We sell handling gear to paint, oil and chemical stores. Customers there ask for a hand-pushed hydraulic drum handler that lets one person lift a steel drum, turn it end over end and lay it in a rack.

1. Drums: 208 l steel, 521 to 597 mm across the hoops, about 890 mm high, standing or lying on the floor.
2. Load: full drums up to 363 kg. Half-full drums weigh up to 227 kg, of which 20 kg is the drum, and their liquid runs to one end when tilted. Nothing may yield or tip over.
3. The top rack tier holds a lying drum with its underside 1,400 mm above the floor. Drums go in endwise. There is 250 mm free beneath the racks.
4. A raised drum must turn through a full circle and stay at any angle with hands off.
5. Muscle power only: at most 500 N by foot and 150 N by hand. If the lift is pumped, at most 100 strokes from bottom to top.
6. Lowering must not exceed 150 mm/s at any load. A burst hose must not drop the drum.
7. Oil pressure at rated load: at most 210 bar, the limit of our customers' service hoses.
8. It must pass doors 1,350 mm wide and park under a shelf at 1,600 mm.
9. Mass: at most 280 kg, so that one person can push it.
10. Indoor concrete floors, sometimes wet. It must stay put when parked. Hands must be kept out of any moving drive.
11. Volume: 200 a year. Works cost: at most 2,500 euros.
12. The maker is a general steel fabricator with sawing, laser cutting, folding, rolling, welding, turning, milling, gear cutting and painting. Outside firms supply castings, forgings, mouldings, extrusions, heat treatment, grinding, plating, and hydraulic and drive components.

# The design

**What the drum asks for**

A full drum weighs 363 × 9.81 = 3,560 N. A half-full one sets the turning effort: 207 kg of liquid lies a quarter of the drum's height off centre, so 207 × 9.81 × 0.22 m gives about 450 N m. A lying drum's axis starts about 300 mm above the floor and must end near 1,800 mm, which leaves 100 mm for sag and clearance over the rack, so the lift is about 1.5 m.

**Wheels beside the drum, not a counterweight**

A counterbalanced truck keeps its front wheels behind the drum. With the drum lying, that puts them at least 445 + 100 mm from its centre. The drum's 1,940 N m would need a 280 kg machine to have its own centre of gravity 0.71 m behind those wheels just to balance, with boom and cradle hanging ahead of them. I use two legs that splay 8 degrees and straddle the drum. The trunnions, on which the drum turns, never pass more than 34 mm ahead of the front axle. The worst forward moment, from a half-full drum, is about 525 N m. The 246 kg machine balances it if its centre of gravity is 0.22 m behind the axle, and mast, deck and pump sit about 2 m behind.

The legs are 75 × 50 × 5 mm tube. The cast hoods over the 200 mm front wheels are the highest things there, at 216 mm, so they pass under the racks.

**A swinging boom under a 1,600 mm shelf**

A fixed mast with a sliding carriage would stand about as high as the raised drum's axis, 1,800 mm. A telescopic one adds a second section, rollers and lift chains. A boom pivoted at 1,325 mm covers the range by swinging from 34.4 degrees down to 13.8 degrees up. Parked low, the machine is about 1,373 mm high.

The boom bends most above the cylinder's pin, 1,525 mm from the trunnions: 3,560 × 1,525 = 5.4 kN m from the drum alone. A 75 × 50 × 5 tube has a section modulus of about 20,800 mm³, which gives 261 MPa before its own weight. A second tube inside raises the modulus to 32,500 mm³ and the drum's share falls to 167 MPa. It doubles only the centre tube, which saves mass. With own weight I estimate 215 MPa in S355 steel.

The mast root sees 7 kN m from the drum alone, or about 320 MPa in a bare 76 × 51 × 5 tube. Two 22 mm square braces therefore run from the pivot cheeks to the legs.

The boom forks round the cradle. The cross tube is 675 mm behind the trunnions, and a drum's corner sweeps about 550 mm, so the drum turns freely.

**Rod, plunger and foot**

At the top, the drum needs 3,560 × 1,882 / 398 = 16.8 kN at the rod. Boom, cradle and friction bring it to about 21 kN. On a 38.1 mm rod that is 185 bar. A 32 mm rod would need about 262 bar, over the limit.

I choose a displacement cylinder, in which the rod's own section is the working area. A piston would need a honed barrel; here only the gland seals, so below it the drawn tube's bore stays as bought. That serves the cost aim.

The rod's 356 mm stroke takes 406 cm³. A 16 mm plunger moving 23.65 mm gives 4.8 cm³, hence about 85 strokes. A 14 mm plunger would take 111 strokes. An 18 mm one would need about 520 N at the pedal before friction. At 16 mm, oil and return spring ask for about 410 N, and I estimate 455 N with friction.

A relief valve set to 205 bar vents the plunger's chamber, so the raised load never stands on it. A pressure-compensated valve passes 1.5 l/min on lowering. That is 22 mm/s at the rod, and the cradle comes down at 104 mm/s at most. A velocity fuse on the barrel shuts if the hose bursts.

**Turning 450 N m by hand**

One gear pair of 30:1 with an 11-tooth pinion would need a wheel 660 mm across at module 2. A worm gearbox could hold the drum by itself, but one rated for 450 N m, with its bronze wheel and housing, works against the cost aim. I use bought sprockets of 12 and 48 teeth, then spur gears of 11 and 84 teeth: 30.5:1 in all. The chain also puts the crank 346 mm behind the trunnions, away from the drum.

Spur gears run back, so the crank shaft carries a sprung brake. Its spring presses with about 2,200 N. At friction 0.35 and 25.5 mm mean radius, the lining gives 19.6 N m, or 600 N m at the cradle. A spring of 1,840 N would give 500 N m, too little above the liquid's 450. With the thrust collar's friction I expect about 730 N m. The price is constant drag: 84 N on the 285 mm crank when empty, and about 141 N at full torque.

**Gripping 521 to 597 mm**

The drum beds on slanted pads on two prongs, under a bridge across its end. The clamp must absorb 76 mm of diameter, or 239 mm of girth. Screw jaws would have to travel 38 mm on each side, which is many turns. A link chain hooks on at the nearest link, every 48 mm, and a ratchet lever winds in about 64 mm a stroke, so one stroke always covers the gap between hooks. Two hinged plates spread the pull on the drum.

**Making 200 a year**

- Frames are sawn tube and laser-cut plate, MIG welded in fixtures. This asks for straight or mitred cuts and few thicknesses. No press tools are needed.
- The wheel hoods are rounded shells, open below, so they are sand cast, with 7 mm walls and 1 degree of draft. The crank and ratchet are also cast.
- The clamp plates are laser cut; the one that carries the ratchet is then rolled, and its bracket is bent.
- Gear, pinion and crank shaft are 42CrMo4. The bearing blocks are cold-drawn bar, bored in one set-up.
- The pump body is free-cutting steel with straight drilled ways closed by plugs.
- The reservoir is moulded polyethylene.

Wheels, casters, floor lock, bushes, sprockets, chains, seals, hoses, flow valve, velocity fuse and fasteners are bought. Most springs are wound to our own sizes. Frames are painted; pins and pump parts are mostly zinc plated.

**Order of assembly**

Weld and paint base, boom, cradle and clamp plates. Fit wheels, casters and floor lock. Build and leak-test cylinder and pump on the bench. Pin cylinder and boom to the mast. Slide the bearing blocks on to the trunnions and bolt them to the arms, so that the trunnions set them in line. Add shafts, brake, gear, chain, guard and crank. Hang the clamp, fit pump and reservoir, then fill, bleed and test under load.

**Check against the brief**

- Drums: standing, not shown for the largest; lying, to be tested. A 597 mm drum has 1.5 mm on each side between the posts, which weld distortion can use up, and I expect only about 1 mm at the pads when it is picked up lying. The posts must stand wider apart and the pads be shallower. How firmly chain and pads hold a standing drum, and the hand force this takes at the ratchet lever, are still to be worked out.
- Strength: to be tested. I estimate 215 MPa in the boom and 250 MPa at the worst weld of the base.
- Tipping: met forward on a level floor, where legs and deck alone hold back about 740 N m against 525; sideways, to be tested.
- Rack height: to be tested. The smallest drum reaches 1,540 mm by geometry and about 1,486 mm after sag under rated load.
- Space under racks: met, 216 mm of 250.
- Full turn: met with the boom raised. Holding: to be tested, 600 N m from the lining against 450 from the liquid alone. If it slips, drum and crank spin. The pin that slides from the boom into the crank's path is a second stop.
- Foot force: to be tested, about 455 N. Hand force: to be tested, about 141 N at the crank, of 150 allowed. Neither this nor the holding sum counts the cradle's own weight, whose bridge lies 488 mm off the axis; it must be added before release.
- Strokes: met, about 85 of 100. The pump has one speed, so an empty lift takes as many.
- Lowering speed: met by calculation, 104 mm/s of 150. Burst hose: fuse fitted, to be tested.
- Pressure: about 185 bar, to be tested.
- Doors: met, 1,262 mm of 1,350 over the axle bolts, with the crank turned round. In use its grip makes the machine 1,392 mm, 42 mm too wide; a full-hand grip outside the guard costs that width. So a thumb screw through the middle of the hub holds the crank. Its shank is plain where it crosses the shaft, and its M5 end bites in the hub's far wall. For a doorway it is undone by hand, and the crank is screwed back on its shaft the other way round, arm up and grip inward over the boom's arm. It then ends 612 mm from the middle, inside the width of the base. The brake holds the shaft meanwhile. That the screw stays tight in use is to be tested.
- Parking height: met, 1,373 mm of 1,600.
- Mass: met, 246 kg of 280.
- Wet floors and parking: paint, zinc and a floor lock; to be tested.
- Drive covered: met, by a guard, a plate on the drum's side and a rear cover. At the lowest point a square-cornered guard would clear the near leg by only about 15 mm before sag, and could crush fingers. So its lower front corner is cut off on one slant, 275 mm back, 121 mm up and 85 mm in, and shut with a welded triangle of sheet. At 54 mm of sag, the rated load's figure at the top, where the boom reaches further, about 27 mm stays open to the leg and the strip on it. ISO 13854 asks for 25 mm. The sag itself is to be tested; if it is larger, the corner must be cut deeper.
- Cost: not costed, so the 2,500 euros stay open until shop hours and suppliers' prices are added up, which must come before release. Stock tube, the unhoned barrel, bought sprockets and the spur drive serve it.

design.py (build123d, millimetres) builds the pieces and their assembly, and ends with product, the parts list, where each made piece names the folder of its shop programs. Part 1 of 4:

FILE: design.py
"""Hydraulic drum stacker: foot pump, crank rotator, 363 kg. x runs forward; the crank is on the -y side."""
from collections import namedtuple
from math import acos, asin, atan2, cos, degrees, hypot, pi, radians, sin, sqrt, tan

from build123d import *


Bar = namedtuple("Bar", "w h wall r length start end", defaults=((0, 0), (0, 0)))  # along x; ends: (mitre, bevel)
Pipe = namedtuple("Pipe", "d wall length")  # along z
Shaft = namedtuple("Shaft", "steps grooves chamfer", defaults=((), 0.5))  # along z; steps (d, length), grooves (d, z, width)
Bore = namedtuple("Bore", "at along d depth ream tap pitch thread point", defaults=(0, 0, 0, 0, 118))
Coil = namedtuple("Coil", "wire outer coils free fitted")
X, Y, Z = Vector(1, 0, 0), Vector(0, 1, 0), Vector(0, 0, 1)
COARSE = {6: 1, 8: 1.25, 10: 1.5}
INCH = 25.4
SIDES = (-1, 1)
SIDE = Rot(90, 0, 0)  # stands a flat piece in the side view, its z toward -y
UP = (Align.CENTER, Align.CENTER, Align.MIN)


def polar(r, angle):
    return r * cos(radians(angle)), r * sin(radians(angle))


def reamed(at, along, d, depth, point=118):
    return Bore(at, along, round((d - 0.3) * 20) / 20, depth, ream=d, point=point)


def tapped(at, along, size, thread, depth, pitch=0, point=118):
    pitch = pitch or COARSE[size]
    return Bore(at, along, size - pitch, depth, tap=size, pitch=pitch, thread=thread, point=point)


# Stock
TUBE_W, TUBE_H, WALL, TUBE_R = 50, 75, 5, 8
TUBE = (TUBE_W, TUBE_H, WALL, TUBE_R)
CAP_T, PLATE_T, DECK_T = 3, 8, 10
PIN_HOLE, WASHER_T = 19, 2

# Base
SPLAY, FALL, LEG_Y, LEG_Z = 8, 0.6, 280, 112.5  # the legs spread and fall toward the front wheels
LEG_TOP = LEG_Z + TUBE_H / 2
AXLE_X, AXLE_Y, WHEEL_D, WHEEL_W = 2207, 577, 200, 50
HOOD_REAR, HOOD_FRONT, HOOD_TOP, HOOD_FOOT, HOOD_W, HOOD_WALL, DRAFT = 115, 117, 116, 67, 78, 7, 1
# The sleeve passes one wall of the hood and is clamped against the other. Washers, as many as the casting takes, centre the hub
WHEEL_HUB, WHEEL_WASHER_T, SLEEVE_D, SLEEVE_L = 56, 3, 19, 73
SLEEVE_END = HOOD_W / 2 - HOOD_WALL - SLEEVE_L
HOOD_HOLES = [Bore((0, 0, -HOOD_W / 2), Z, SLEEVE_D + 0.2, HOOD_WALL + 3), Bore((0, 0, HOOD_W / 2), -Z, 12.2, HOOD_WALL + 3)]
LEG = Bar(*TUBE, (AXLE_X - HOOD_REAR - CAP_T) / cos(radians(SPLAY)) - TUBE_H / 2 * tan(radians(FALL)), end=(-SPLAY, 0))
STRIP_START, STRIP_H, STRIP_IN, STITCH, STITCHES = 290, 50, 15, 130, 4
STRIP_L = LEG.length - STRIP_START + STRIP_IN * tan(radians(SPLAY)) + 0.2
DECK_L, DECK_W, DECK_TOP = 320, 600, LEG_TOP + DECK_T
MEMBER_X = DECK_L - TUBE_W / 2
MEMBER_HALF = LEG_Y + (MEMBER_X - CAP_T) * tan(radians(SPLAY)) - TUBE_W / 2 / cos(radians(SPLAY))
CROSS_MEMBER = Bar(*TUBE, 2 * MEMBER_HALF, (SPLAY, 0), (-SPLAY, 0))
MAST_X = 280
MAST = Bar(2 * INCH, 3 * INCH, WALL, TUBE_R, 1220 - DECK_TOP)  # a little wider than the boom, which runs between its cheeks
PIVOT_X, PIVOT_Z, FOOT_PIN_X, FOOT_PIN_Z = 285, 1325, 355, 330
CHEEK_Z, CHEEK_H, CHEEK_Y = 1140, 230, MAST.w / 2
CHEEK_HOLES = [reamed((PIVOT_X - MAST_X, PIVOT_Z - CHEEK_Z, PLATE_T), -Z, PIN_HOLE, PLATE_T + 2)]
LUG_HOLES = [reamed((0, 0, PLATE_T), -Z, PIN_HOLE, PLATE_T + 2)]
BRACE_W, BRACE_RUN, BRACE_SPREAD, BRACE_TOP_X = 22, 245, 316, 303
BRACE_HEIGHT = CHEEK_Z - LEG_TOP + (BRACE_TOP_X + BRACE_RUN - BRACE_W / 2) * tan(radians(FALL))
BRACE_DROP = hypot(BRACE_HEIGHT, BRACE_SPREAD)
BRACE_LEAN = degrees(atan2(BRACE_SPREAD, BRACE_HEIGHT))
BRACE_RAKE = degrees(atan2(BRACE_RUN, BRACE_DROP))
BRACE_CUT = (BRACE_RAKE, degrees(atan2(tan(radians(BRACE_LEAN)), cos(radians(BRACE_RAKE)))))
BRACE = Bar(BRACE_W, BRACE_W, 0, 2, hypot(BRACE_RUN, BRACE_DROP), BRACE_CUT, BRACE_CUT)
PUSH_BAR, PUSH_Z, GRIP_L = Pipe(25, 2.5, 510), 1158, 115

# Running gear
CASTER_X, CASTER_Y, CASTER_D, CASTER_LEAD, CASTER_TURN, MOUNT_T = 165, 150, 125, 35, -85, 5
CASTER_BOLTS = [(40 * i, 30 * j) for i in SIDES for j in SIDES]  # 80 x 60 caster plate
LOCK_X, LOCK_Y, LOCK_LIFT = -85, -30, 25
LOCK_BOLTS = [(38 * i, 38 * j) for i in SIDES for j in SIDES]

# Boom: u along it from the pivot, v square to it
BOOM_ANGLE, LOWER, RAISE = 28.2, 6.2, 42  # both ends of the lift allow for the frame's sag
BOOM = Pos(PIVOT_X, 0, PIVOT_Z) * Rot(0, BOOM_ANGLE, 0)
BOOM_TAIL, CROSS_U, ARM_END, ARM_Y, STAY_U, STAY_T, GUSSET = 30, 1230, 2000, 415, 665, 6, 75
ARM_U, ARM_OUT, ARM_TOP = CROSS_U + TUBE_W, ARM_Y + TUBE_W / 2, TUBE_H / 2
ROD_PIN_U, ROD_PIN_V, SPARE_U = 430, -70, 1057
BOOM_TUBE = Bar(*TUBE, BOOM_TAIL + CROSS_U)
# A 2-1/2 x 1-1/2 x 1/4 in tube lies in the boom, welded round both ends and through two plug holes under the lugs, then ground flush
BOOM_LINER = Bar(1.5 * INCH, 2.5 * INCH, INCH / 4, INCH / 2, BOOM_TUBE.length)
LINER_DROP = (TUBE_H - BOOM_LINER.h) / 2 - WALL
PLUG_HOLES = [Bore((BOOM_TAIL + ROD_PIN_U, s * TUBE_W / 2, 0), -s * Y, 20, WALL + 1) for s in SIDES]
BOOM_HOLES, LINER_HOLES = ([reamed((BOOM_TAIL, -bar.w / 2, z), Y, PIN_HOLE, bar.w + 2), Bore((BOOM_TAIL + SPARE_U, -bar.w / 2, z), Y, 20, bar.w + 1)]
                           for bar, z in ((BOOM_TUBE, 0), (BOOM_LINER, LINER_DROP)))
CROSS_TUBE = Bar(*TUBE, 2 * (ARM_OUT - CAP_T))
FORK_ARM = Bar(*TUBE, ARM_END - CAP_T - ARM_U)
STAY_SPAN = (CROSS_U - STAY_U, ARM_OUT - 7 - TUBE_W / 2)
STAY_ANGLE = degrees(atan2(STAY_SPAN[1], STAY_SPAN[0]))
STAY = Bar(STAY_T, 70, 0, 0, hypot(*STAY_SPAN), (STAY_ANGLE - 90, 0), (STAY_ANGLE, 0))
LOCK_SLEEVE, LOCK_U, LOCK_D, LOCK_BEND, LOCK_TIP, LOCK_TRAVEL = Pipe(20, 3.8, 55), 1330, 12, 18, 20, 185
LOCK_STRAIGHT = LOCK_SLEEVE.length + LOCK_TRAVEL + 10
LOCK_STOP, LOCK_STOP_D = 10, 4
LOCK_GROOVE = (15.3, 45, 2.6)  # an O-ring drags on the pin and keeps it where it is put

# Rotator: 12:48 by no. 35 chain, then 11:84 by spur gears
MODULE, PINION_TEETH, GEAR_TEETH, SHIFT, BACKLASH, PRESSURE_ANGLE = 2, 11, 84, 0.5, 0.1, 20
CHAIN_PITCH, ROLLER_D, SMALL_TEETH, LARGE_TEETH, CHAIN_CENTRES = 3 / 8 * INCH, 5.08, 12, 48, 250.8  # leaves the chain 0.9 of slack
BLOCK_H, IDLER_L, GEAR_BLOCK_U = 60, 90, 1578
SHAFT_V, TRUNNION_U = ARM_TOP + BLOCK_H / 2, ARM_END - IDLER_L / 2
PINION_U = TRUNNION_U - MODULE * (PINION_TEETH + GEAR_TEETH) / 2
CRANK_U = PINION_U - CHAIN_CENTRES
SMALL_BORE, LARGE_BORE = 3 / 4 * INCH, 1.5 * INCH  # the trunnions bear 155 N on the crank with the cradle blocked
CRANK_BORE, GEAR_BORE = 5 / 8 * INCH, 23 / 16 * INCH
PLAY, TRUNNION_PLAY, SEAT_PLAY = 0.1, 0.35, 0.04  # each trunnion may stand 0.3 degrees out of line
BUSH_WALL, BUSH_L, FLANGE_T, BUSH_GRIP = INCH / 8, 22.2, 3.2, 0.06
Collar = namedtuple("Collar", "bore d length")
SMALL_COLLAR, LARGE_COLLAR = Collar(SMALL_BORE, 1.25 * INCH, 9 / 16 * INCH), Collar(LARGE_BORE, 2.25 * INCH, 3 / 4 * INCH)
Sprocket = namedtuple("Sprocket", "teeth bore hub length")
SMALL_SPROCKET, LARGE_SPROCKET = Sprocket(SMALL_TEETH, CRANK_BORE, 31, 20), Sprocket(LARGE_TEETH, SMALL_BORE, 63, 25)
SPROCKET_T, SPROCKET_SCREW_Z = 4.3, 6
THRUST_IN, THRUST_OUT = ARM_Y - TUBE_W / 2 - FLANGE_T - 0.5, ARM_OUT + FLANGE_T + 0.5
SHAFT_IN = THRUST_IN - SMALL_COLLAR.length - 1.5
GEAR_W, GEAR_HUB, GEAR_HUB_D, PINION_W = 40, 18, 65, 45
SPROCKET_END = THRUST_OUT + PINION_W + LARGE_SPROCKET.length
GEAR = Shaft([(MODULE * (GEAR_TEETH + 2 - 2 * SHIFT), GEAR_W), (GEAR_HUB_D, GEAR_HUB)], chamfer=0.15)
PINION_D = MODULE * (PINION_TEETH + 2 + 2 * SHIFT) - 0.4  # topped, for tips 0.7 thick
PINION = Shaft([(SMALL_BORE - PLAY, THRUST_OUT - SHAFT_IN), (PINION_D, PINION_W), (SMALL_BORE - SEAT_PLAY, 28)],
               [(18.5, THRUST_OUT - SHAFT_IN - 2, 2)], 0.15)
CRANK_Y, CRANK_R, CRANK_LEAN, CRANK_HUB, CRANK_OUT, CRANK_PIN_Z, CRANK_PIN_D = 570, 285, 5, 42, 58, 21, 5  # pinned in mid-hub, to go on either way round
CRANK_PIN = Shaft([(CRANK_PIN_D, 8), (CRANK_PIN_D - 0.06, 27.5), (16, 8)], [(3.9, 7, 1.2)])  # a thumb screw, M5 in the hub's far wall
COLLAR_Y, CRANK_SEAT = ARM_OUT - TUBE_W - FLANGE_T - SMALL_COLLAR.length, SPROCKET_END - SPROCKET_T
CRANK_IN, NUT_THREAD, NUT_PITCH, THREAD_L, RELIEF_W = COLLAR_Y - 4.5, 18, 1.5, 26, 3  # the brake's nut runs on M18 x 1.5
JOURNAL_L = CRANK_SEAT - THREAD_L - CRANK_IN
CRANK_SHAFT = Shaft([(SMALL_BORE - PLAY, JOURNAL_L), (NUT_THREAD, THREAD_L), (CRANK_BORE - SEAT_PLAY, CRANK_Y + CRANK_HUB - CRANK_SEAT)],
                    [(18, COLLAR_Y - CRANK_IN - 1.3, 1.3), (15.9, JOURNAL_L, RELIEF_W)])  # a DIN 471 ring backs the collar against the brake's thrust
Key = namedtuple("Key", "w length depth")  # square, ANSI B17.1
GEAR_KEY, PINION_KEY, CRANK_KEY, KEY_IN = Key(9.53, 54, 5.4), Key(4.76, 24, 2.7), Key(4.76, 19, 2.7), 3
PINION_KEY_Z, CRANK_KEY_Z = SPROCKET_END - SHAFT_IN - PINION_KEY.length, CRANK_SEAT - CRANK_IN + 1
GEAR_KEY_TOP = GEAR_BORE / 2 + GEAR_KEY.w - GEAR_KEY.depth
GEAR_KEYWAY = GEAR_KEY_TOP + 0.2
SET_SCREW_Z = GEAR_W + GEAR_HUB / 2
GEAR_HOLES = [tapped((GEAR_HUB_D / 2, 0, SET_SCREW_Z), -X, 6, 12, 14)]
PIN_WAY = Vector(*polar(1, BOOM_ANGLE + CRANK_LEAN))
# A sprung brake of 24 N m on the crank shaft holds 730 N m at the cradle. Its bushes run dry, and a nut takes up 2.8 of wear
BRAKE_D, LINING_IN, LINING_T, BRAKE_T, BRAKE_PIN_D, BRAKE_PIN_L, BRAKE_SPRING_L, NUT_T = 58, 44, 6, 6, 4, 28, 40, 9
BRAKE_Y = ARM_OUT + LINING_T
BRAKE_PIN_Z = 1.5  # near the lining, so that the plate keeps its drive as it follows the wear
CRANK_SHAFT_HOLES = [Bore(PIN_WAY * shaft / 2 + Z * (y - CRANK_IN), -PIN_WAY, d, shaft + 1)
                     for y, d, shaft in ((BRAKE_Y + BRAKE_PIN_Z, BRAKE_PIN_D, SMALL_BORE), (CRANK_Y + CRANK_PIN_Z, CRANK_PIN_D, CRANK_BORE))]
CRANK_HOLES = [reamed((0, 0, 0), Z, CRANK_BORE, CRANK_HUB + 2), Bore((18, 0, CRANK_PIN_Z), -X, CRANK_PIN_D, 37),
               tapped((0, -CRANK_R, CRANK_OUT), -Z, 10, 19, 20)]
CRANK_GRIP, GRIP_BORE, GRIP_RECESS = Shaft([(25, 125)], chamfer=1.5), 14.2, (19, 6)
GRIP_PIN = Shaft([(10, 15), (14, 120), (18, 5)], [(7.7, 12, 3)], 1)
GRIP_PIN_HOLES = [Bore((0, 5 * s, 140), -Z, 3, 3) for s in SIDES]  # for a pin spanner
IDLER_BOLTS = [TRUNNION_U + 28 * s for s in SIDES]
GEAR_BOLTS = [1680, *IDLER_BOLTS]
ARM_HOLES = [Bore((u - ARM_U, 0, s * ARM_TOP), -s * Z, d, WALL + 1) for u in GEAR_BOLTS for s, d in ((1, 11), (-1, 18))]  # heads pass the lower wall
GUARD_U, GUARD_L, GUARD_V, GUARD_H, GUARD_D, GUARD_T, GUARD_R = 1605, 452, -22, 198, 105, 2, 2  # its front corner clears the leg with the boom down
GUARD_FOOT, GUARD_NOTCH, GUARD_SCREWS, GUARD_SCREW_IN = 22, 11, (1700, 1910), 13
GUARD_CUT = (275, 121, 85)  # back, up and in from the lower front corner: leaves 25 to the leg after sag
GUARD_SLANT = Plane((GUARD_L - GUARD_CUT[0], 0, 0), x_dir=Vector(GUARD_CUT[0], GUARD_CUT[1], 0),
                    z_dir=Vector(1 / GUARD_CUT[0], -1 / GUARD_CUT[1], 1 / GUARD_CUT[2]))
GUARD_SEAM = GUARD_T + 0.2  # the folded corners keep a hairline seam
GUARD_BACK = GUARD_V + GUARD_H - ARM_TOP - BLOCK_H
GUARD_PLATE = (GUARD_U + GUARD_L - ARM_END - 2, GUARD_H - GUARD_BACK)
COVER_Y, COVER_L, COVER_W, COVER_HALF, COVER_LIP, COVER_WING = 535, 140, 92, 32.5, 22, 9  # keeps fingers out of the guard's rear end
COVER_DEPTH = GUARD_U - GEAR_BLOCK_U + 2 * GUARD_T
COVER_ENDS = (SHAFT_V - GUARD_V - GUARD_T - 1, GUARD_V + GUARD_H - GUARD_T - 1 - SHAFT_V)  # below and above the shaft
COVER_SCREWS = (-12, 12)
COVER_HOLES = [tapped((0, y, BLOCK_H / 2), X, 6, 10, 13) for y in COVER_SCREWS]


def block_holes(start, shafts, bolts, screws=()):
    """Bush seats, grease ways and bolt holes of a bearing block that begins at u = start."""
    return [*[Bore((u - start, -TUBE_W / 2, BLOCK_H / 2), Y, round(d + 2 * BUSH_WALL - 0.5, 2), TUBE_W + 1, d + 2 * BUSH_WALL, point=180)
              for u, d in shafts],
            *[tapped((u - start, 0, BLOCK_H), -Z, 6, 8, 20, point=140) for u, _ in shafts if u != CRANK_U],
            *[tapped((u - start, GUARD_SCREW_IN - TUBE_W / 2, BLOCK_H), -Z, 6, 10, 13, point=140) for u in screws],
            *[tapped((u - start, 0, 0), Z, 10, 17.5, 21, point=140) for u in bolts]]


GEAR_SHAFTS = [(CRANK_U, SMALL_BORE), (PINION_U, SMALL_BORE), (TRUNNION_U, LARGE_BORE)]
# The blocks are cold-drawn bar, and the lining's track is left bare. They are set in line on the trunnions before their screws are tightened
GEAR_BLOCK, IDLER_BLOCK = Bar(TUBE_W, BLOCK_H, 0, 0, ARM_END - GEAR_BLOCK_U), Bar(TUBE_W, BLOCK_H, 0, 0, IDLER_L)
GEAR_BLOCK_HOLES = block_holes(GEAR_BLOCK_U, GEAR_SHAFTS, GEAR_BOLTS, GUARD_SCREWS)
IDLER_HOLES = block_holes(ARM_END - IDLER_L, GEAR_SHAFTS[2:], IDLER_BOLTS)

# Cradle, about the trunnions' axis
CRADLE_TILT, CRADLE_Y, PRONG_X, PRONG_FOOT, STUB_Z, BRIDGE_X, POST_END = 3, 350, -135, -245, 450, 22, 27
CRADLE = Pos((BOOM * Pos(TRUNNION_U, 0, SHAFT_V)).position) * Rot(0, -CRADLE_TILT, 0)
PRONG_BACK, PRONG_FACE = PRONG_X - TUBE_W / 2, PRONG_X + TUBE_W / 2
PRONG = Bar(*TUBE, STUB_Z - PRONG_FOOT - CAP_T)
STUB = Bar(TUBE_H, TUBE_H, WALL, TUBE_R, BRIDGE_X - TUBE_W / 2 - PRONG_BACK - CAP_T)
BRIDGE = Bar(*TUBE, 2 * (CRADLE_Y - CAP_T))
POST = Bar(*TUBE, POST_END - PLATE_T - PRONG_FACE)
SPIGOT_D, SPIGOT = 25, TUBE_W  # both posts of the welded frame are reamed in line; each trunnion then passes both walls and is welded at both
POST_HOLES = [reamed((-PRONG_FACE, -TUBE_W / 2, 0), Y, SPIGOT_D, TUBE_W + 2)]
PAD_T, PAD_W, PAD_OUT, PAD_ZS = 20, 44, 38, (240, 120, -40, -160)
TRUNNION_ROOT = [(SPIGOT_D - SEAT_PLAY, SPIGOT), (50, THRUST_IN - CRADLE_Y)]
IDLER_TRUNNION = Shaft([*TRUNNION_ROOT, (LARGE_BORE - TRUNNION_PLAY, THRUST_OUT + LARGE_COLLAR.length + 1 - THRUST_IN)], chamfer=1)
DRIVE_TRUNNION = Shaft([*TRUNNION_ROOT, (LARGE_BORE - TRUNNION_PLAY, THRUST_OUT - THRUST_IN), (GEAR_BORE - SEAT_PLAY, GEAR_W + GEAR_HUB + 1)], chamfer=0.3)
GEAR_KEY_Z = THRUST_OUT - CRADLE_Y + SPIGOT + KEY_IN

# Drum clamp
POST_KNUCKLE, PLATE_KNUCKLE, KNUCKLE_Z = Pipe(16, 2.8, TUBE_H), Pipe(16, 2.8, 50), 38
HINGE_X, HINGE_Y, HINGE_TOP = POST_END + POST_KNUCKLE.d / 2, 310, KNUCKLE_Z + PLATE_KNUCKLE.length
CLAMP_T, CLAMP_H, CLAMP_CORNER, CLAMP_LEAD, CLAMP_R, CLAMP_ARC, CLAMP_NOTCH, CLAMP_SWING = 5, 204, 8, 40, 290, 28, 35, 39
CHAIN_PLATE_L, CLAMP_EDGE = 80, PLATE_KNUCKLE.d / 2
BRACKET_AT, BRACKET_W, BRACKET_H, BRACKET_RISE, BRACKET_T, BRACKET_R = 9, 100, 80, 27, 5, 6
BRACKET_LEG = BRACKET_RISE + (CLAMP_R + CLAMP_T) - sqrt((CLAMP_R + CLAMP_T) ** 2 - (BRACKET_W / 2 - BRACKET_T) ** 2)
FLAP_L, FLAP_W, FLAP_BEND = 55, 76, 21
STUD_X, PAWL_X, STUD_D, RATCHET_T, RATCHET_HUB, RATCHET_Z = 22, -52, 16, 10, 30, 2
RATCHET_TIP, RATCHET_ROOT, RATCHET_STEP, RATCHET_TEETH, CATCH_AT = 41, 35, 15, 9, 132
LEVER_AT, LEVER_L, LEVER_D, LEVER_GRIP_L = -98, 202, 20, 95
# One stroke winds 64 of chain, whose links hook on every 48. The claw then meets the pawl's screw, before the lever reaches the chain
CLAW_AT, CLAW_R, CLAW_OUT, CLAW_W, CLAW_SLOT, WINDER_R, LOBE_T, TIGHTEN = 55, 30, 50, 12, 5.5, 20, 3, 109.6
RATCHET_HOLES = [reamed((0, 0, RATCHET_HUB), -Z, STUD_D, RATCHET_HUB + 2)]
STUD_CLIP = BRACKET_T + RATCHET_Z + RATCHET_HUB + 0.3
RATCHET_STUD = Shaft([(13.9, BRACKET_T), (24, RATCHET_Z), (STUD_D - 0.15, RATCHET_HUB + 5)], [(12, STUD_CLIP, 1.35)])
PAWL_T, PAWL_HOLES = 10, [reamed((PAWL_X, 0, 10), -Z, 10, 12)]
SPRING_R, SPRING_WIRE, SPRING_LEG = 6.6, 1.2, 28
BRACKET_HOLES = [Bore((STUD_X, 0, 0), -Z, 14, BRACKET_T + 1), tapped((STUD_X + PAWL_X, 0, 0), -Z, 8, BRACKET_T + 3, BRACKET_T + 4),
                 Bore((STUD_X + PAWL_X + SPRING_R, -SPRING_LEG, 0), -Z, 1.5, BRACKET_T + 1)]
LINK_WIRE, LINK_R, LINK_STRAIGHT, LINKS = 4.5, 6.5, 15.5, 45

ANCHOR_X, ANCHOR_Y, ANCHOR_Z = 44, 338, 15  # a bolt and washer clamp the first link on a lug
CHAIN_PATH = [(ANCHOR_X + 19.5, ANCHOR_Y, ANCHOR_Z), (84, 338, 8), (102, 331, -19), (95, 334, -59), (73, 338, -77), (42, 341, -77),
              (15, 335, -75), (-8, 315, -80), (-35, 293, -80), (-68, 286, -58), (-90, 283, -24), (-100, 282, 10), (-95, 291, 43),
              (-80, 313, 56), (-54, 335, 52), (-28, 355, 44), (13, 363, 38), (37, 365, 0), (15, 366, -35), (-28, 369, -29),
              (-42, 373, 8), (-22, 375, 53), (24, 372, 54), (56, 367, 16), (58, 371, -38), (60, 367, -92)]

# Cylinder: z along it from the foot pin
ROD_D, BARREL, EYE_W, EYE_D, EYE_BELOW, EYE_ABOVE, BASE_T, PORT_Z = 1.5 * INCH, Pipe(52, 4, 504), 40, 46, 22, 28, 8, 478


def rod_pin(lift):
    return (Pos(PIVOT_X, 0, PIVOT_Z) * Rot(0, BOOM_ANGLE - lift, 0) * Pos(ROD_PIN_U, 0, ROD_PIN_V)).position - (FOOT_PIN_X, 0, FOOT_PIN_Z)


ROD_NOW, ROD_IN, ROD_OUT = (rod_pin(lift).length for lift in (0, -LOWER, RAISE))

CYLINDER = Pos(FOOT_PIN_X, 0, FOOT_PIN_Z) * Rot(0, degrees(atan2(rod_pin(0).X, rod_pin(0).Z)), 0)
BARREL_Z, BARREL_FLOOR = EYE_ABOVE + BASE_T, EYE_ABOVE + 2 * BASE_T
BARREL_BASE = Shaft([(BARREL.d, EYE_BELOW + EYE_ABOVE + BASE_T), (43.6, BASE_T)])
BASE_HOLES = [reamed((0, -EYE_D / 2, EYE_BELOW), Y, PIN_HOLE, EYE_D + 2)]
GLAND_THREAD, GLAND_PITCH, GLAND_LAND, GLAND_IN, GLAND_BORE = 46, 1.5, 47, 36, ROD_D + 0.1
BARREL_MOUTH = [(GLAND_LAND, 13), (GLAND_THREAD, 40), (44.4, 46)]  # diameter, depth
BARREL_HOLES = [Bore((0, BARREL.d / 2, PORT_Z - BARREL_Z), -Y, 5, 6)]
GLAND_HEAD, BACKUP_T = 26, 1.3
GLAND = Shaft([(GLAND_THREAD, 24), (GLAND_LAND - 0.08, GLAND_IN - 24), (BARREL.d, GLAND_HEAD)], [(43.7, 20.5, 3.5), (43.8, 27.5, 4.1)], 1)
CUP_GROOVE, WIPER_GROOVE, WIPER_THROAT = (1.75 * INCH, 46, 6.6), (44.7, 57, 2.8), 42.3  # for a 1-1/2 x 1-3/4 x 1/4 in U-cup and an AN wiper
GLAND_HOLES = [Bore((0, s * BARREL.d / 2, GLAND_IN + 5), -s * Y, 5, 3) for s in SIDES]  # for a hook spanner
GLAND_Z = BARREL_Z + BARREL.length - GLAND_IN
ROD_EYE, RING_T, RING_GROOVE = ROD_IN - BARREL_FLOOR, 1.3, 35.7
RING_Z = GLAND_Z - (ROD_OUT - ROD_IN) - BARREL_FLOOR - RING_T
ROD = Shaft([(ROD_D, ROD_EYE + 22)], [(RING_GROOVE, RING_Z, RING_T + 0.1)], 1.5)
ROD_HOLES = [reamed((0, -ROD_D / 2, ROD_EYE), Y, PIN_HOLE, ROD_D + 2)]
PORT_W, PORT_OUT, PORT_H, PORT_Y, PORT_UP = 30, 56, 45, 42, 33
PORT_HOLES = [tapped((0, PORT_Y, 0), Z, 12, 12, 16, 1.5, 140), Bore((0, PORT_Y, 0), Z, 5, PORT_UP, point=140),
              tapped((0, PORT_OUT, PORT_UP), -Y, 6, 10, 32, point=140)]
CLIP_Z, PIN_PLAY = 76.4, 1.6  # end play for the scatter of stock tube and plate; the washer floats in it
CLEVIS_PIN = Shaft([(28, 5), (PIN_HOLE - 0.1, 76)], [(18, CLIP_Z, 1.3)], 1)  # groove for a DIN 471 ring

# Foot pump: x from the rear face of its body
PUMP_X, PUMP_Y = 35, 75
PUMP = Pos(PUMP_X, PUMP_Y, DECK_TOP)
PUMP_L, PUMP_W, PUMP_H, VALVE_Z, VALVE_Y, PLUNGER_Z = 140, 90, 75, 22, 25, 52
PUMP_BODY = Bar(PUMP_W, PUMP_H, 0, 0, PUMP_L)
TANK_WAY, CHAMBER_WAY, PRESSURE_WAY, WELL, PLUNGER_D, CARBIDE = 70, 100, 122, 60, 16, 140
SEAT_DEPTH, INLET_DEPTH, RELIEF_DEPTH, GUIDE_DEPTH, PLUG_L, FLOW_VALVE_Z, FLOW_VALVE_L = 32, 58, 89, 95, 10, 57, 16
PUMP_FEET, CHEEK_SCREWS, CHEEK_SCREW_Z = (15, 56), (12, 60), 55
# Each valve's throat is reamed, and its seat is coined with the ball
PUMP_HOLES = [
    Bore((0, 0, PLUNGER_Z), X, 28, WELL, point=180), reamed((0, 0, PLUNGER_Z), X, PLUNGER_D, 106, CARBIDE),
    tapped((0, -VALVE_Y, VALVE_Z), X, 14, 28, RELIEF_DEPTH, 1.5, CARBIDE), reamed((0, VALVE_Y, VALVE_Z), X, 10, GUIDE_DEPTH, CARBIDE),
    tapped((PUMP_L, 0, VALVE_Z), -X, 20, 12.5, SEAT_DEPTH, 1.5, CARBIDE), reamed((PUMP_L, 0, VALVE_Z), -X, 12, INLET_DEPTH, CARBIDE),
    reamed((PUMP_L, 0, VALVE_Z), -X, 6, PUMP_L - TANK_WAY - 1, CARBIDE),
    *[hole for s in SIDES for hole in (tapped((PUMP_L, s * VALVE_Y, VALVE_Z), -X, 12, 12.5, SEAT_DEPTH, 1.5, CARBIDE),
                                       reamed((PUMP_L, s * VALVE_Y, VALVE_Z), -X, 4, 50.2, CARBIDE))],
    tapped((TANK_WAY, -PUMP_W / 2, VALVE_Z), Y, 20, 11, SEAT_DEPTH, 1.5, CARBIDE),  # wide enough to pass round the relief spring
    Bore((TANK_WAY, -PUMP_W / 2, VALVE_Z), Y, 6, PUMP_W / 2 + VALVE_Y - 1, point=CARBIDE),
    # One cross way leads from the plunger's chamber to the relief ball, the other from behind the outlet ball to the release ball
    *[hole for x, s in ((CHAMBER_WAY, -1), (PRESSURE_WAY, 1)) for hole in (
        tapped((x, s * PUMP_W / 2, VALVE_Z), -s * Y, 12, 12.5, 15, 1.5, CARBIDE), Bore((x, s * PUMP_W / 2, VALVE_Z), -s * Y, 6, PUMP_W / 2, point=CARBIDE))],
    tapped((PRESSURE_WAY, 0, PUMP_H), -Z, 12, 37, 40, 1.5, CARBIDE), Bore((PRESSURE_WAY, 0, PUMP_H), -Z, 6, PUMP_H - VALVE_Z - 2, point=CARBIDE),
    tapped((CHAMBER_WAY, 0, PUMP_H), -Z, 6, 10, PUMP_H - VALVE_Z - 2, point=CARBIDE),
    *[tapped((x, 0, 0), Z, 8, 10, 12.5, point=CARBIDE) for x in PUMP_FEET],
    *[tapped((x, s * PUMP_W / 2, CHEEK_SCREW_Z), -s * Y, 8, 14, 17, point=CARBIDE) for x in CHEEK_SCREWS for s in SIDES]]
LEAD_ANGLE, PUMP_LEADS = 60, [((WELL, 0, PLUNGER_Z), 17.4), ((0, VALVE_Y, VALVE_Z), 11.2)]  # cones that lead the seals in: place, mouth


def seated(depth, bore, throat, ball):
    """How deep a ball's centre lies on the edge where a throat leaves a drilled bore."""
    return depth + (bore - throat) / 2 / tan(radians(CARBIDE / 2)) - sqrt(ball**2 - throat**2) / 2


def cupped(ball, inside):
    """From a ball's centre to the end of the spring that cups it."""
    return sqrt(ball**2 - inside**2) / 2


INLET_X, OUTLET_X = PUMP_L - seated(INLET_DEPTH, 12, 6, 8), PUMP_L - seated(SEAT_DEPTH, 18.5, 12, 14)
RELEASE_X, RELIEF_X = PUMP_L - seated(SEAT_DEPTH, 10.5, 4, 8), seated(RELIEF_DEPTH, 12.5, 4, 10)
SPRING_ENDS = {"inlet": (INLET_X + cupped(8, 5.8), OUTLET_X - cupped(14, 5.8)), "outlet": (OUTLET_X + cupped(14, 8), PUMP_L - PLUG_L),
               "release": (RELEASE_X + cupped(8, 6.4), PUMP_L - PLUG_L), "relief": (2 * PLUG_L + 3, RELIEF_X - cupped(10, 7.2)),
               "plunger": (1, WELL), "pin": (-17, 0), "brake": (BRAKE_Y + BRAKE_T, BRAKE_Y + BRAKE_T + BRAKE_SPRING_L)}
FITTED = {name: end - start for name, (start, end) in SPRING_ENDS.items()}
SPRINGS = {"inlet": Coil(0.4, 6.6, 10, 23, FITTED["inlet"]), "outlet": Coil(1, 10, 5, 17, FITTED["outlet"]),
           "release": Coil(0.8, 8, 7, 22, FITTED["release"]), "relief": Coil(2.3, 11.8, 16, 71.9, FITTED["relief"]),  # set to 205 bar; the rated load needs 185
           "plunger": Coil(2.5, 27, 9, 92, FITTED["plunger"]), "pin": Coil(1, 13, 4, 32, FITTED["pin"]),
           "brake": Coil(6, 36, 3, 53.5, FITTED["brake"])}
PEDAL_ARM, PEDAL_SWING, LINK_L, LINK_T, LEVER_T, TOE_T, SHAFT_D, LINK_HOLE = 33, 42, 30, 4, 10, 6, 16, 10
ARM_PIN = polar(PEDAL_ARM, -90 - PEDAL_SWING / 2)
STROKE, FULCRUM_Z, TANG_X, TANG_L, TANG_EYE = -2 * ARM_PIN[0], PLUNGER_Z + PEDAL_ARM, -47, 23, 11
LINK_SLOPE = degrees(asin((FULCRUM_Z + ARM_PIN[1] - PLUNGER_Z) / LINK_L))
FULCRUM_X = TANG_X + TANG_EYE - LINK_L * cos(radians(LINK_SLOPE)) - ARM_PIN[0]
PLUNGER = Shaft([(20, TANG_L), (27.8, 25), (19.8, FITTED["plunger"] - STROKE), (PLUNGER_D - 0.03, STROKE + 16)], [(12.7, 114, 4.1)])
PLUNGER_HOLES = [reamed((0, LEVER_T / 2, TANG_EYE), -Y, LINK_HOLE, LEVER_T + 2, CARBIDE)]
PIN_X, PIN_TRAVEL, PIN_GAP = -22, 3.5, 1.5
PIN_NECK = GUIDE_DEPTH - 2 - PIN_TRAVEL - PIN_X  # pressed home, the neck stays clear of the throat
RELEASE_PIN = Shaft([(9.97, 82), (6, PIN_NECK - 82), (2.5, RELEASE_X - 4 - PIN_GAP - PIN_X - PIN_NECK)], [(8, 3.95, 1.05), (7.6, 32, 2.1)])
PUMP_CHEEK_T = 6
PUMP_CHEEK_HOLES = [reamed((FULCRUM_X, FULCRUM_Z, PUMP_CHEEK_T), -Z, SHAFT_D, PUMP_CHEEK_T + 2)]
SHAFT_CLIP = 4 + PUMP_W + 2 * PUMP_CHEEK_T + 0.3
PEDAL_SHAFT = Shaft([(22, 4), (SHAFT_D - 0.08, PUMP_W + 2 * PUMP_CHEEK_T + 5)], [(12, SHAFT_CLIP, 1.35)])
LINK_CLIP = 3 + LEVER_T + 2 * LINK_T + 0.7
LINK_PIN = Shaft([(14, 3), (LINK_HOLE - 0.06, LEVER_T + 2 * LINK_T + 4)], [(8, LINK_CLIP, 1.05)])
LINK_HOLES = [reamed((x, 0, LINK_T), -Z, LINK_HOLE, LINK_T + 2) for x in (0, LINK_L)]
PEDAL_HUB, TOE_HUB = Pipe(25, 5, 58), Pipe(25, 5, 30.5)
PEDAL_HOLES = [reamed((*ARM_PIN, LEVER_T), -Z, LINK_HOLE, LEVER_T + 2)]
TREAD, TREAD_T, TREAD_GROOVES, GROOVE_W, GROOVE_DEPTH, GROOVE_PITCH = 65, 8, 4, 6, 2.5, 13
PEDAL_END, PEDAL_SLOPE, TOE_END, NOSE_R = (-286, 165), 30, (-100, 13), 8
NOSE = (PIN_X - NOSE_R - FULCRUM_X, VALVE_Z - FULCRUM_Z)
HEEL = [(-FULCRUM_X + 14, PUMP_H - FULCRUM_Z, 3), (-FULCRUM_X + 14, PUMP_H - FULCRUM_Z + 12, 5)]  # rests on the body
TOE_SWING, TOE_STOP_Z = degrees(PIN_TRAVEL / -NOSE[1]), 40 - FULCRUM_Z
TOE_STOP_X = -FULCRUM_X / cos(radians(TOE_SWING)) + TOE_STOP_Z * tan(radians(TOE_SWING))  # lands on the body's rear face with the valve wide open

# Reservoir
TANK_X, TANK_Y, TANK_L, TANK_W, TANK_H, TANK_WALL, TANK_R = 237, -133, 90, 130, 240, 4, 7
TANK = Pos(TANK_X, TANK_Y, DECK_TOP)
LEDGE_W, LEDGE_H, SUMP_END, SUMP_Y, SUMP_W, SUMP_H, NECK, NECK_D, NECK_H = 24, 26, -112, -32, 42, 38, (-15, -30), 24, 20
GROMMET_HOLE, GROMMET_LIP, STEM_D = 13, 2, 8
TANK_HOLES = [Bore((SUMP_END, SUMP_Y, VALVE_Z), X, GROMMET_HOLE, 8), Bore((*NECK, TANK_H + NECK_H), -Z, 14, 8)]
CLIP_SIDE, CLIP_T, CLIP_L, CLIP_BOLT, CLIP_X = 30, 4, 30, 11, 25
CLIP_Y = TANK_W / 2 + LEDGE_W + CLIP_BOLT + 5
CLIP_HOLES = [Bore((CLIP_L / 2, CLIP_BOLT, 0), Z, 9, CLIP_T + 1)]
CLIP_BOLTS = [(TANK_X - s * CLIP_X, TANK_Y + s * (CLIP_Y - CLIP_BOLT)) for s in SIDES]
CASTER_SCREWS = [(CASTER_X + x, s * CASTER_Y + y) for s in SIDES for x, y in CASTER_BOLTS]
DECK_HOLES = [tapped((x, y, DECK_T), -Z, 8, DECK_T + 3, DECK_T + 4) for x, y in CASTER_SCREWS + CLIP_BOLTS]
ELBOW_REACH = TANK_X + SUMP_END - GROMMET_LIP - PUMP_X - TANK_WAY
STRAINER_L, BARB_L = 45, 22
HOSE_L = (PUMP_Y - PUMP_W / 2 - TANK_Y - SUMP_Y - STRAINER_L - 22) / 2


# Features that several pieces share

def midway(groove):
    return groove[1] + groove[2] / 2


def rounded(corners):
    """A polygon; a third number rounds its corner."""
    with BuildSketch() as shape:
        Polygon(*[c[:2] for c in corners], align=None)
        for x, y, *r in corners:
            if r:
                fillet(shape.vertices().sort_by_distance((x, y, 0))[0], r[0])
    return shape.sketch


def rod_at(at, along, d, length, mode=Mode.ADD):
    with Locations(Plane(at, z_dir=along)):
        Cylinder(d / 2, length, align=UP, mode=mode)


def drill(bores):
    for bore in bores:
        rod_at(bore.at, bore.along, bore.d, bore.depth, Mode.SUBTRACT)
        if bore.point < 180:
            with Locations(Plane(bore.at, z_dir=bore.along).offset(bore.depth)):
                Cone(bore.d / 2, 0, bore.d / 2 / tan(radians(bore.point / 2)), align=UP, mode=Mode.SUBTRACT)
        if bore.ream or bore.tap:
            rod_at(bore.at, bore.along, bore.ream or bore.tap, bore.thread or bore.depth - 0.5, Mode.SUBTRACT)


def sawn(bar, bores=()):
    with BuildPart() as piece:
        with BuildSketch(Plane.YZ.offset(-TUBE_H)):
            RectangleRounded(bar.w, bar.h, bar.r) if bar.r else Rectangle(bar.w, bar.h)
            if bar.wall:
                offset(amount=-bar.wall, mode=Mode.SUBTRACT)
        extrude(amount=bar.length + 2 * TUBE_H)
        for x, (mitre, bevel), keep in ((0, bar.start, Keep.TOP), (bar.length, bar.end, Keep.BOTTOM)):
            split(bisect_by=Plane((x, 0, 0), z_dir=(1, -tan(radians(mitre)), -tan(radians(bevel)))), keep=keep)
        drill(bores)
    return piece.part


def ring(outside, inside, length):
    with BuildPart() as piece:
        with BuildSketch():
            Circle(outside / 2)
            Circle(inside / 2, mode=Mode.SUBTRACT)
        extrude(amount=length)
    return piece.part


def pipe(size):
    return ring(size.d, size.d - 2 * size.wall, size.length)


def contour(shaft):
    """(radius, z) along a shaft's outside, with its outer corners chamfered."""
    points, z = [], 0
    sizes = [0, *[d for d, _ in shaft.steps], 0]
    for before, (d, length), after in zip(sizes, shaft.steps, sizes[2:]):
        first, last = (min(shaft.chamfer, length / 4, max(d - other, 0) / 2) for other in (before, after))
        points += [(d / 2 - first, z), (d / 2, z + first), (d / 2, z + length - last), (d / 2 - last, z + length)]
        z += length
    return list(dict.fromkeys((round(r, 4), round(z, 4)) for r, z in points))


def turned(shaft, bores=()):
    points = contour(shaft)
    with BuildPart() as piece:
        with BuildSketch(Plane.XZ):
            Polygon((0, 0), *points, (0, points[-1][1]), align=None)
            for d, z, width in shaft.grooves:
                with Locations((d / 2, z)):
                    Rectangle(d, width, align=Align.MIN, mode=Mode.SUBTRACT)
        revolve(axis=Axis.Z)
        drill(bores)
    return piece.part


def plate(corners, thickness, bores=()):
    with BuildPart() as piece:
        extrude(rounded(corners), thickness, dir=Z)
        drill(bores)
    return piece.part


def lug(reach, r, thickness, bores):
    with BuildPart() as piece:
        with BuildSketch():
            Circle(r)
            Rectangle(reach, 2 * r, align=(Align.MAX, Align.CENTER))
        extrude(amount=thickness)
        drill(bores)
    return piece.part


def strip(points, thickness, radius):
    """The section of a bent sheet about its middle line."""
    with BuildSketch() as section:
        with BuildLine():
            FilletPolyline(*points, radius=radius + thickness / 2)
        trace(line_width=thickness)
    return section.sketch


def keyseat(key, d, z):
    with BuildSketch(Plane((d / 2 - key.depth, 0, z + key.length / 2), x_dir=Z, z_dir=X)) as seat:
        SlotOverall(key.length, key.w)
    extrude(seat.sketch, key.w, mode=Mode.SUBTRACT)


def involute(teeth, shift, outside):
    """A spur gear's outline, with a tooth on +x."""
    angle, pitch = radians(PRESSURE_ANGLE), MODULE * teeth / 2
    base, root, tip = pitch * cos(angle), pitch + MODULE * (shift - 1.25), outside / 2

    def half_tooth(r):
        roll = acos(min(1, base / r))
        return degrees((pi / 2 + 2 * shift * tan(angle) - BACKLASH / MODULE) / teeth + tan(angle) - angle - tan(roll) + roll)

    radii = [root + 0.5 + (tip - root - 0.5) * k / 5 for k in range(6)]
    toe = half_tooth(radii[0]) + degrees(0.45 / root)
    with BuildLine() as tooth:
        for s in SIDES:
            Spline(*[polar(r, s * half_tooth(r)) for r in radii])
            Line(polar(root, s * toe), polar(radii[0], s * half_tooth(radii[0])))
        CenterArc((0, 0), tip, -half_tooth(tip), 2 * half_tooth(tip))
        CenterArc((0, 0), root, toe, 360 / teeth - 2 * toe)
    return Face(Wire([edge.rotate(Axis.Z, 360 / teeth * k) for k in range(teeth) for edge in tooth.edges()]))


def wire(points, d, radius):
    with BuildPart() as piece:
        with BuildLine() as path:
            FilletPolyline(*points, radius=radius)
        with BuildSketch(Plane(points[0], z_dir=Vector(points[1]) - points[0])):
            Circle(d / 2)
        sweep(path=path.wire())
    return piece.part


# Base

def make_leg():
    return sawn(LEG)


def make_leg_strip():
    pitch = (STRIP_L - STITCH) / (STITCHES - 1)
    with BuildPart() as rib:
        with BuildSketch():
            add(rounded([(0, 0), (STRIP_L, 0), (STRIP_L - STRIP_H * tan(radians(FALL)), STRIP_H), (45, STRIP_H, 15)]))
            with Locations((STRIP_L / 2, 0)), GridLocations(pitch, 0, STITCHES - 1, 1):
                Rectangle(pitch - STITCH, 6, mode=Mode.SUBTRACT)
        extrude(amount=PLATE_T)
    return rib.part


def cap(width, thickness=CAP_T):
    with BuildPart() as piece:
        with BuildSketch():
            RectangleRounded(width, TUBE_H, TUBE_R)
        extrude(amount=thickness)
    return piece.part


def make_tube_cap():
    return cap(TUBE_W)


def make_cross_member():
    return sawn(CROSS_MEMBER)


def make_deck():
    tail = 55  # carries the floor lock
    with BuildPart() as deck:
        with BuildSketch():
            add(rounded([(0, -DECK_W / 2, 8), (DECK_L, -DECK_W / 2, 8), (DECK_L, DECK_W / 2, 8), (0, DECK_W / 2, 8), (0, LOCK_Y + tail, 8),
                         (LOCK_X - tail, LOCK_Y + tail, 8), (LOCK_X - tail, LOCK_Y - tail, 8), (0, LOCK_Y - tail, 8)]))
            with Locations((LOCK_X, LOCK_Y)), Locations(*LOCK_BOLTS):
                Circle(5.5, mode=Mode.SUBTRACT)
            with Locations(*[(PUMP_X + x, PUMP_Y) for x in PUMP_FEET]):
                Circle(4.5, mode=Mode.SUBTRACT)
        extrude(amount=DECK_T)
        drill(DECK_HOLES)
    return deck.part


def make_mast():
    return sawn(MAST)


def make_cheek():
    half = TUBE_H / 2
    return plate([(-half, 0, 3), (half, 0, 3), (half, CHEEK_H, 10), (-half, CHEEK_H, 10)], PLATE_T, CHEEK_HOLES)


def make_mast_lug():
    return lug(FOOT_PIN_X - MAST_X + TUBE_H / 2, 22, PLATE_T, LUG_HOLES)


def make_brace():
    return sawn(BRACE)


def make_push_bar():
    return pipe(PUSH_BAR)


def hood_form(inset, below):
    """The hood's outside, or with an inset its core, run on below the foot."""
    rear, front, top = inset - HOOD_REAR, HOOD_FRONT - inset, HOOD_TOP - inset
    with BuildPart() as form:
        extrude(rounded([(rear, -below), (front, -below), (front, top, 100 - inset), (rear, top, 15 - inset)]),
                HOOD_W / 2 - inset, both=True, taper=DRAFT)
        fillet([edge for end in (0, -1) for edge in form.faces().sort_by(Axis.Z)[end].edges()], 3 if inset else 8)
    return form.part


def hood_outside():
    with BuildPart() as lip:
        with BuildSketch(), Locations(((HOOD_FRONT - HOOD_REAR) / 2, 5 - HOOD_FOOT)):
            RectangleRounded(HOOD_REAR + HOOD_FRONT + 20, 10, 4)
        extrude(amount=HOOD_W / 2 + 7, both=True, taper=DRAFT)
        fillet([edge for end in (0, -1) for edge in lip.faces().sort_by(Axis.Z)[end].edges()], 2.5)
    with BuildPart() as hood:
        add(hood_form(0, HOOD_FOOT + 20))
        split(bisect_by=Plane.XZ.offset(HOOD_FOOT - 5), keep=Keep.BOTTOM)
        add(lip.part)
        fillet(hood.edges(Select.NEW), 2.5)
        for s in SIDES:
            with Locations(Plane((0, 18, s * HOOD_W / 2), z_dir=s * Z)):
                Cone(6, 4.5, 3, align=UP)
    return hood.part


def make_wheel_hood():
    with BuildPart() as hood:
        add(hood_outside())
        add(hood_form(HOOD_WALL, HOOD_FOOT + 20), mode=Mode.SUBTRACT)
        drill(HOOD_HOLES)
    return hood.part


# Boom

def make_boom_tube():
    return sawn(BOOM_TUBE, BOOM_HOLES + PLUG_HOLES)


def make_boom_liner():
    return sawn(BOOM_LINER, LINER_HOLES)


def make_cross_tube():
    return sawn(CROSS_TUBE)


def make_gear_arm():
    return sawn(FORK_ARM, ARM_HOLES)


def make_idler_arm():
    return sawn(FORK_ARM, ARM_HOLES[2:])


def make_stay():
    return sawn(STAY)


def make_gusset():
    return plate([(0, 0), (GUSSET, 0), (GUSSET, 6), (6, GUSSET), (0, GUSSET)], STAY_T)

def make_boom_lug():
    return lug(ARM_TOP - ROD_PIN_V, 24, PLATE_T, LUG_HOLES)


def make_lock_sleeve():
    d, z, width = LOCK_GROOVE
    with BuildPart() as sleeve:
        add(pipe(LOCK_SLEEVE))
        rod_at((0, 0, z), Z, d, width, Mode.SUBTRACT)
    return sleeve.part


def make_lock_pin():
    """Slides out into the crank's path."""
    corner = LOCK_STRAIGHT + LOCK_BEND
    with BuildPart() as pin:
        add(wire([(0, 0, 0), (0, 0, corner), (0, LOCK_BEND + LOCK_TIP, corner)], LOCK_D, LOCK_BEND))
        rod_at((-LOCK_D, 0, LOCK_STOP), X, LOCK_STOP_D, 2 * LOCK_D, Mode.SUBTRACT)
    return pin.part

def make_clevis_pin():
    return turned(CLEVIS_PIN)


# Rotator

def bearing_block(bar, bores):
    with BuildPart() as block:
        Box(bar.length, bar.w, bar.h, align=(Align.MIN, Align.CENTER, Align.MIN))
        drill(bores)
    return block.part


def make_gear_block():
    return bearing_block(GEAR_BLOCK, GEAR_BLOCK_HOLES + COVER_HOLES)


def make_idler_block():
    return bearing_block(IDLER_BLOCK, IDLER_HOLES)


def make_gear():
    with BuildPart() as gear:
        extrude(involute(GEAR_TEETH, -SHIFT, GEAR.steps[0][0]), GEAR_W, dir=Z)
        rod_at((0, 0, GEAR_W), Z, *GEAR.steps[1])
        with BuildSketch():
            Circle(GEAR_BORE / 2)
            Rectangle(GEAR_KEYWAY, GEAR_KEY.w, align=(Align.MIN, Align.CENTER))
        extrude(amount=GEAR_W + GEAR_HUB, mode=Mode.SUBTRACT)
        drill(GEAR_HOLES)
    return gear.part


def make_pinion_shaft():
    journal, _, seat = PINION.steps
    with BuildPart() as pinion:
        add(turned(PINION._replace(steps=[journal])))
        extrude(involute(PINION_TEETH, SHIFT, PINION_D).moved(Pos(Z * journal[1])), PINION_W, dir=Z)
        rod_at((0, 0, journal[1] + PINION_W), Z, *seat)
        keyseat(PINION_KEY, SMALL_BORE, PINION_KEY_Z)
    return pinion.part


def make_crank_shaft():
    with BuildPart() as shaft:
        add(turned(CRANK_SHAFT, CRANK_SHAFT_HOLES))
        keyseat(CRANK_KEY, CRANK_BORE, CRANK_KEY_Z)
    return shaft.part


def make_brake_plate():
    """Slides on the crank shaft; its slot takes the driving pin."""
    with BuildPart() as disc:
        with BuildSketch():
            Circle(BRAKE_D / 2)
            Circle(SMALL_BORE / 2 + 0.15, mode=Mode.SUBTRACT)
            SlotOverall(BRAKE_PIN_L + 6, BRAKE_PIN_D + 0.8, mode=Mode.SUBTRACT)
        extrude(amount=BRAKE_T)
    return disc.part


def crank_casting():
    with BuildPart() as crank:
        with BuildSketch(Plane.YZ):
            add(rounded([(-6, 26), (-40, CRANK_OUT - 2, 20), (-CRANK_R, CRANK_OUT - 2), (-CRANK_R, CRANK_OUT - 14),
                         (-46, CRANK_OUT - 14, 12), (-6, 4)]))
        extrude(amount=10, both=True)
        fillet([edge for end in (0, -1) for edge in crank.faces().sort_by(Axis.X)[end].edges()], 3)
        add(turned(Shaft([(36, 30), (28, CRANK_HUB - 30)], chamfer=1.5)))
        with Locations((0, -CRANK_R, CRANK_OUT - 16)):
            add(turned(Shaft([(28, 16)], chamfer=1.5)))
    return crank.part


def make_crank():
    with BuildPart() as crank:
        add(crank_casting())
        drill(CRANK_HOLES)
    return crank.part


def make_crank_grip():
    length = CRANK_GRIP.steps[0][1]
    return turned(CRANK_GRIP, [Bore((0, 0, length), -Z, GRIP_BORE, length + 1), Bore((0, 0, length), -Z, *GRIP_RECESS, point=180)])


def make_grip_pin():
    return turned(GRIP_PIN, GRIP_PIN_HOLES)


def make_crank_pin():
    """Its head is knurled, which is not drawn."""
    return turned(CRANK_PIN)


def make_guard():
    """Slides on from the front; z = 0 is its outer face, and the walls fold toward the arm."""
    half, fold = GUARD_T / 2, GUARD_T + GUARD_R
    top, back, foot = GUARD_H - half, -GUARD_D - half, GUARD_H - GUARD_BACK + half
    with BuildPart() as guard:
        with BuildSketch(Plane.YZ):
            add(strip([(half, 1 - GUARD_D), (half, -half), (top, -half), (top, back), (foot, back), (foot, -GUARD_D - GUARD_FOOT)], GUARD_T, GUARD_R))
        extrude(amount=GUARD_L - fold)
        with BuildSketch(Plane.XZ.offset(-fold)):
            add(strip([(GUARD_L - 2 * fold, -half), (GUARD_L - half, -half), (GUARD_L - half, -GUARD_D)], GUARD_T, GUARD_R))
        extrude(amount=2 * fold - GUARD_H)
        for y, low in ((0, GUARD_D - 1), (GUARD_H - GUARD_T, GUARD_D + GUARD_T - fold)):
            with Locations((GUARD_L - fold, y, -low)):
                Box(fold, GUARD_T, low - fold, align=Align.MIN)
        with Locations((GUARD_L - GUARD_T, GUARD_SEAM, -GUARD_D)):
            Box(GUARD_T, GUARD_H - 2 * GUARD_SEAM, GUARD_D - fold, align=Align.MIN)
        with BuildSketch():
            with Locations((CRANK_U - GUARD_U, SHAFT_V - GUARD_V)):
                SlotCenterPoint((-GUARD_NOTCH, 0), (0, 0), 2 * GUARD_NOTCH)
        extrude(amount=-GUARD_T, mode=Mode.SUBTRACT)
        for u in GUARD_SCREWS:
            rod_at((u - GUARD_U, foot - half, -GUARD_D - GUARD_T - GUARD_SCREW_IN), Y, 6.6, GUARD_T, Mode.SUBTRACT)
        split(bisect_by=GUARD_SLANT, keep=Keep.BOTTOM)
    return guard.part


def make_guard_plate():
    """Shuts the guard's inboard side ahead of the arm, and ties its walls together"""
    with BuildPart() as piece:
        Box(*GUARD_PLATE, GUARD_T, align=Align.MIN)
    return piece.part


def make_guard_corner():
    """Shuts the slanted cut in the guard; x runs along the edge on its outer face."""
    back, up, inward = GUARD_CUT
    edge = hypot(back, up)
    foot = back**2 / edge
    return plate([(0, 0, 2), (foot, -sqrt(back**2 + inward**2 - foot**2), 2), (edge, 0, 2)], GUARD_T)


def make_end_cover():
    """A hat section round the brake and small sprocket; x runs inboard from its lip, and z = 0 is its rear face."""
    half, fold = GUARD_T / 2, GUARD_T + GUARD_R
    side, wing, flat = COVER_HALF - half, COVER_DEPTH - half, COVER_HALF - fold
    with BuildPart() as cover:
        with BuildSketch(Plane.YZ.offset(fold)):
            add(strip([(-COVER_ENDS[0], wing), (-side, wing), (-side, half), (side, half), (side, wing), (COVER_ENDS[1], wing)], GUARD_T, GUARD_R))
        extrude(amount=COVER_W - fold)
        with BuildSketch(Plane.XZ):
            add(strip([(COVER_L, half), (half, half), (half, COVER_LIP)], GUARD_T, GUARD_R))
        extrude(amount=flat, both=True)
        with BuildSketch(Plane.XY.offset(wing - half)):
            for s, end in zip(SIDES, COVER_ENDS):
                with Locations((fold, s * (end + COVER_HALF + GUARD_R) / 2)):
                    Rectangle(COVER_WING + fold, end - COVER_HALF - GUARD_R, align=(Align.MAX, Align.CENTER))
        extrude(amount=GUARD_T)
        with Locations(*[(COVER_Y - ARM_Y + y, 0) for y in COVER_SCREWS]):
            Hole(3.3)
    return cover.part


# Cradle and clamp

def make_prong():
    return sawn(PRONG)


def make_stub():
    return sawn(STUB)


def make_stub_cap():
    return cap(TUBE_H)


def make_bridge():
    return sawn(BRIDGE)


def make_post():
    return sawn(POST, POST_HOLES)


def make_post_cap():
    """Carries the clamp's hinge and the chain's pull."""
    return cap(TUBE_W, PLATE_T)


def make_drum_pad():
    return plate([(0, 0), (PAD_W, 0), (PAD_W, 2), (0, PAD_OUT, 3)], PAD_T)


def make_drive_trunnion():
    with BuildPart() as trunnion:
        add(turned(DRIVE_TRUNNION))
        keyseat(GEAR_KEY, GEAR_BORE, GEAR_KEY_Z)
    return trunnion.part


def make_idler_trunnion():
    return turned(IDLER_TRUNNION)


def make_post_knuckle():
    return pipe(POST_KNUCKLE)


def make_plate_knuckle():
    return pipe(PLATE_KNUCKLE)
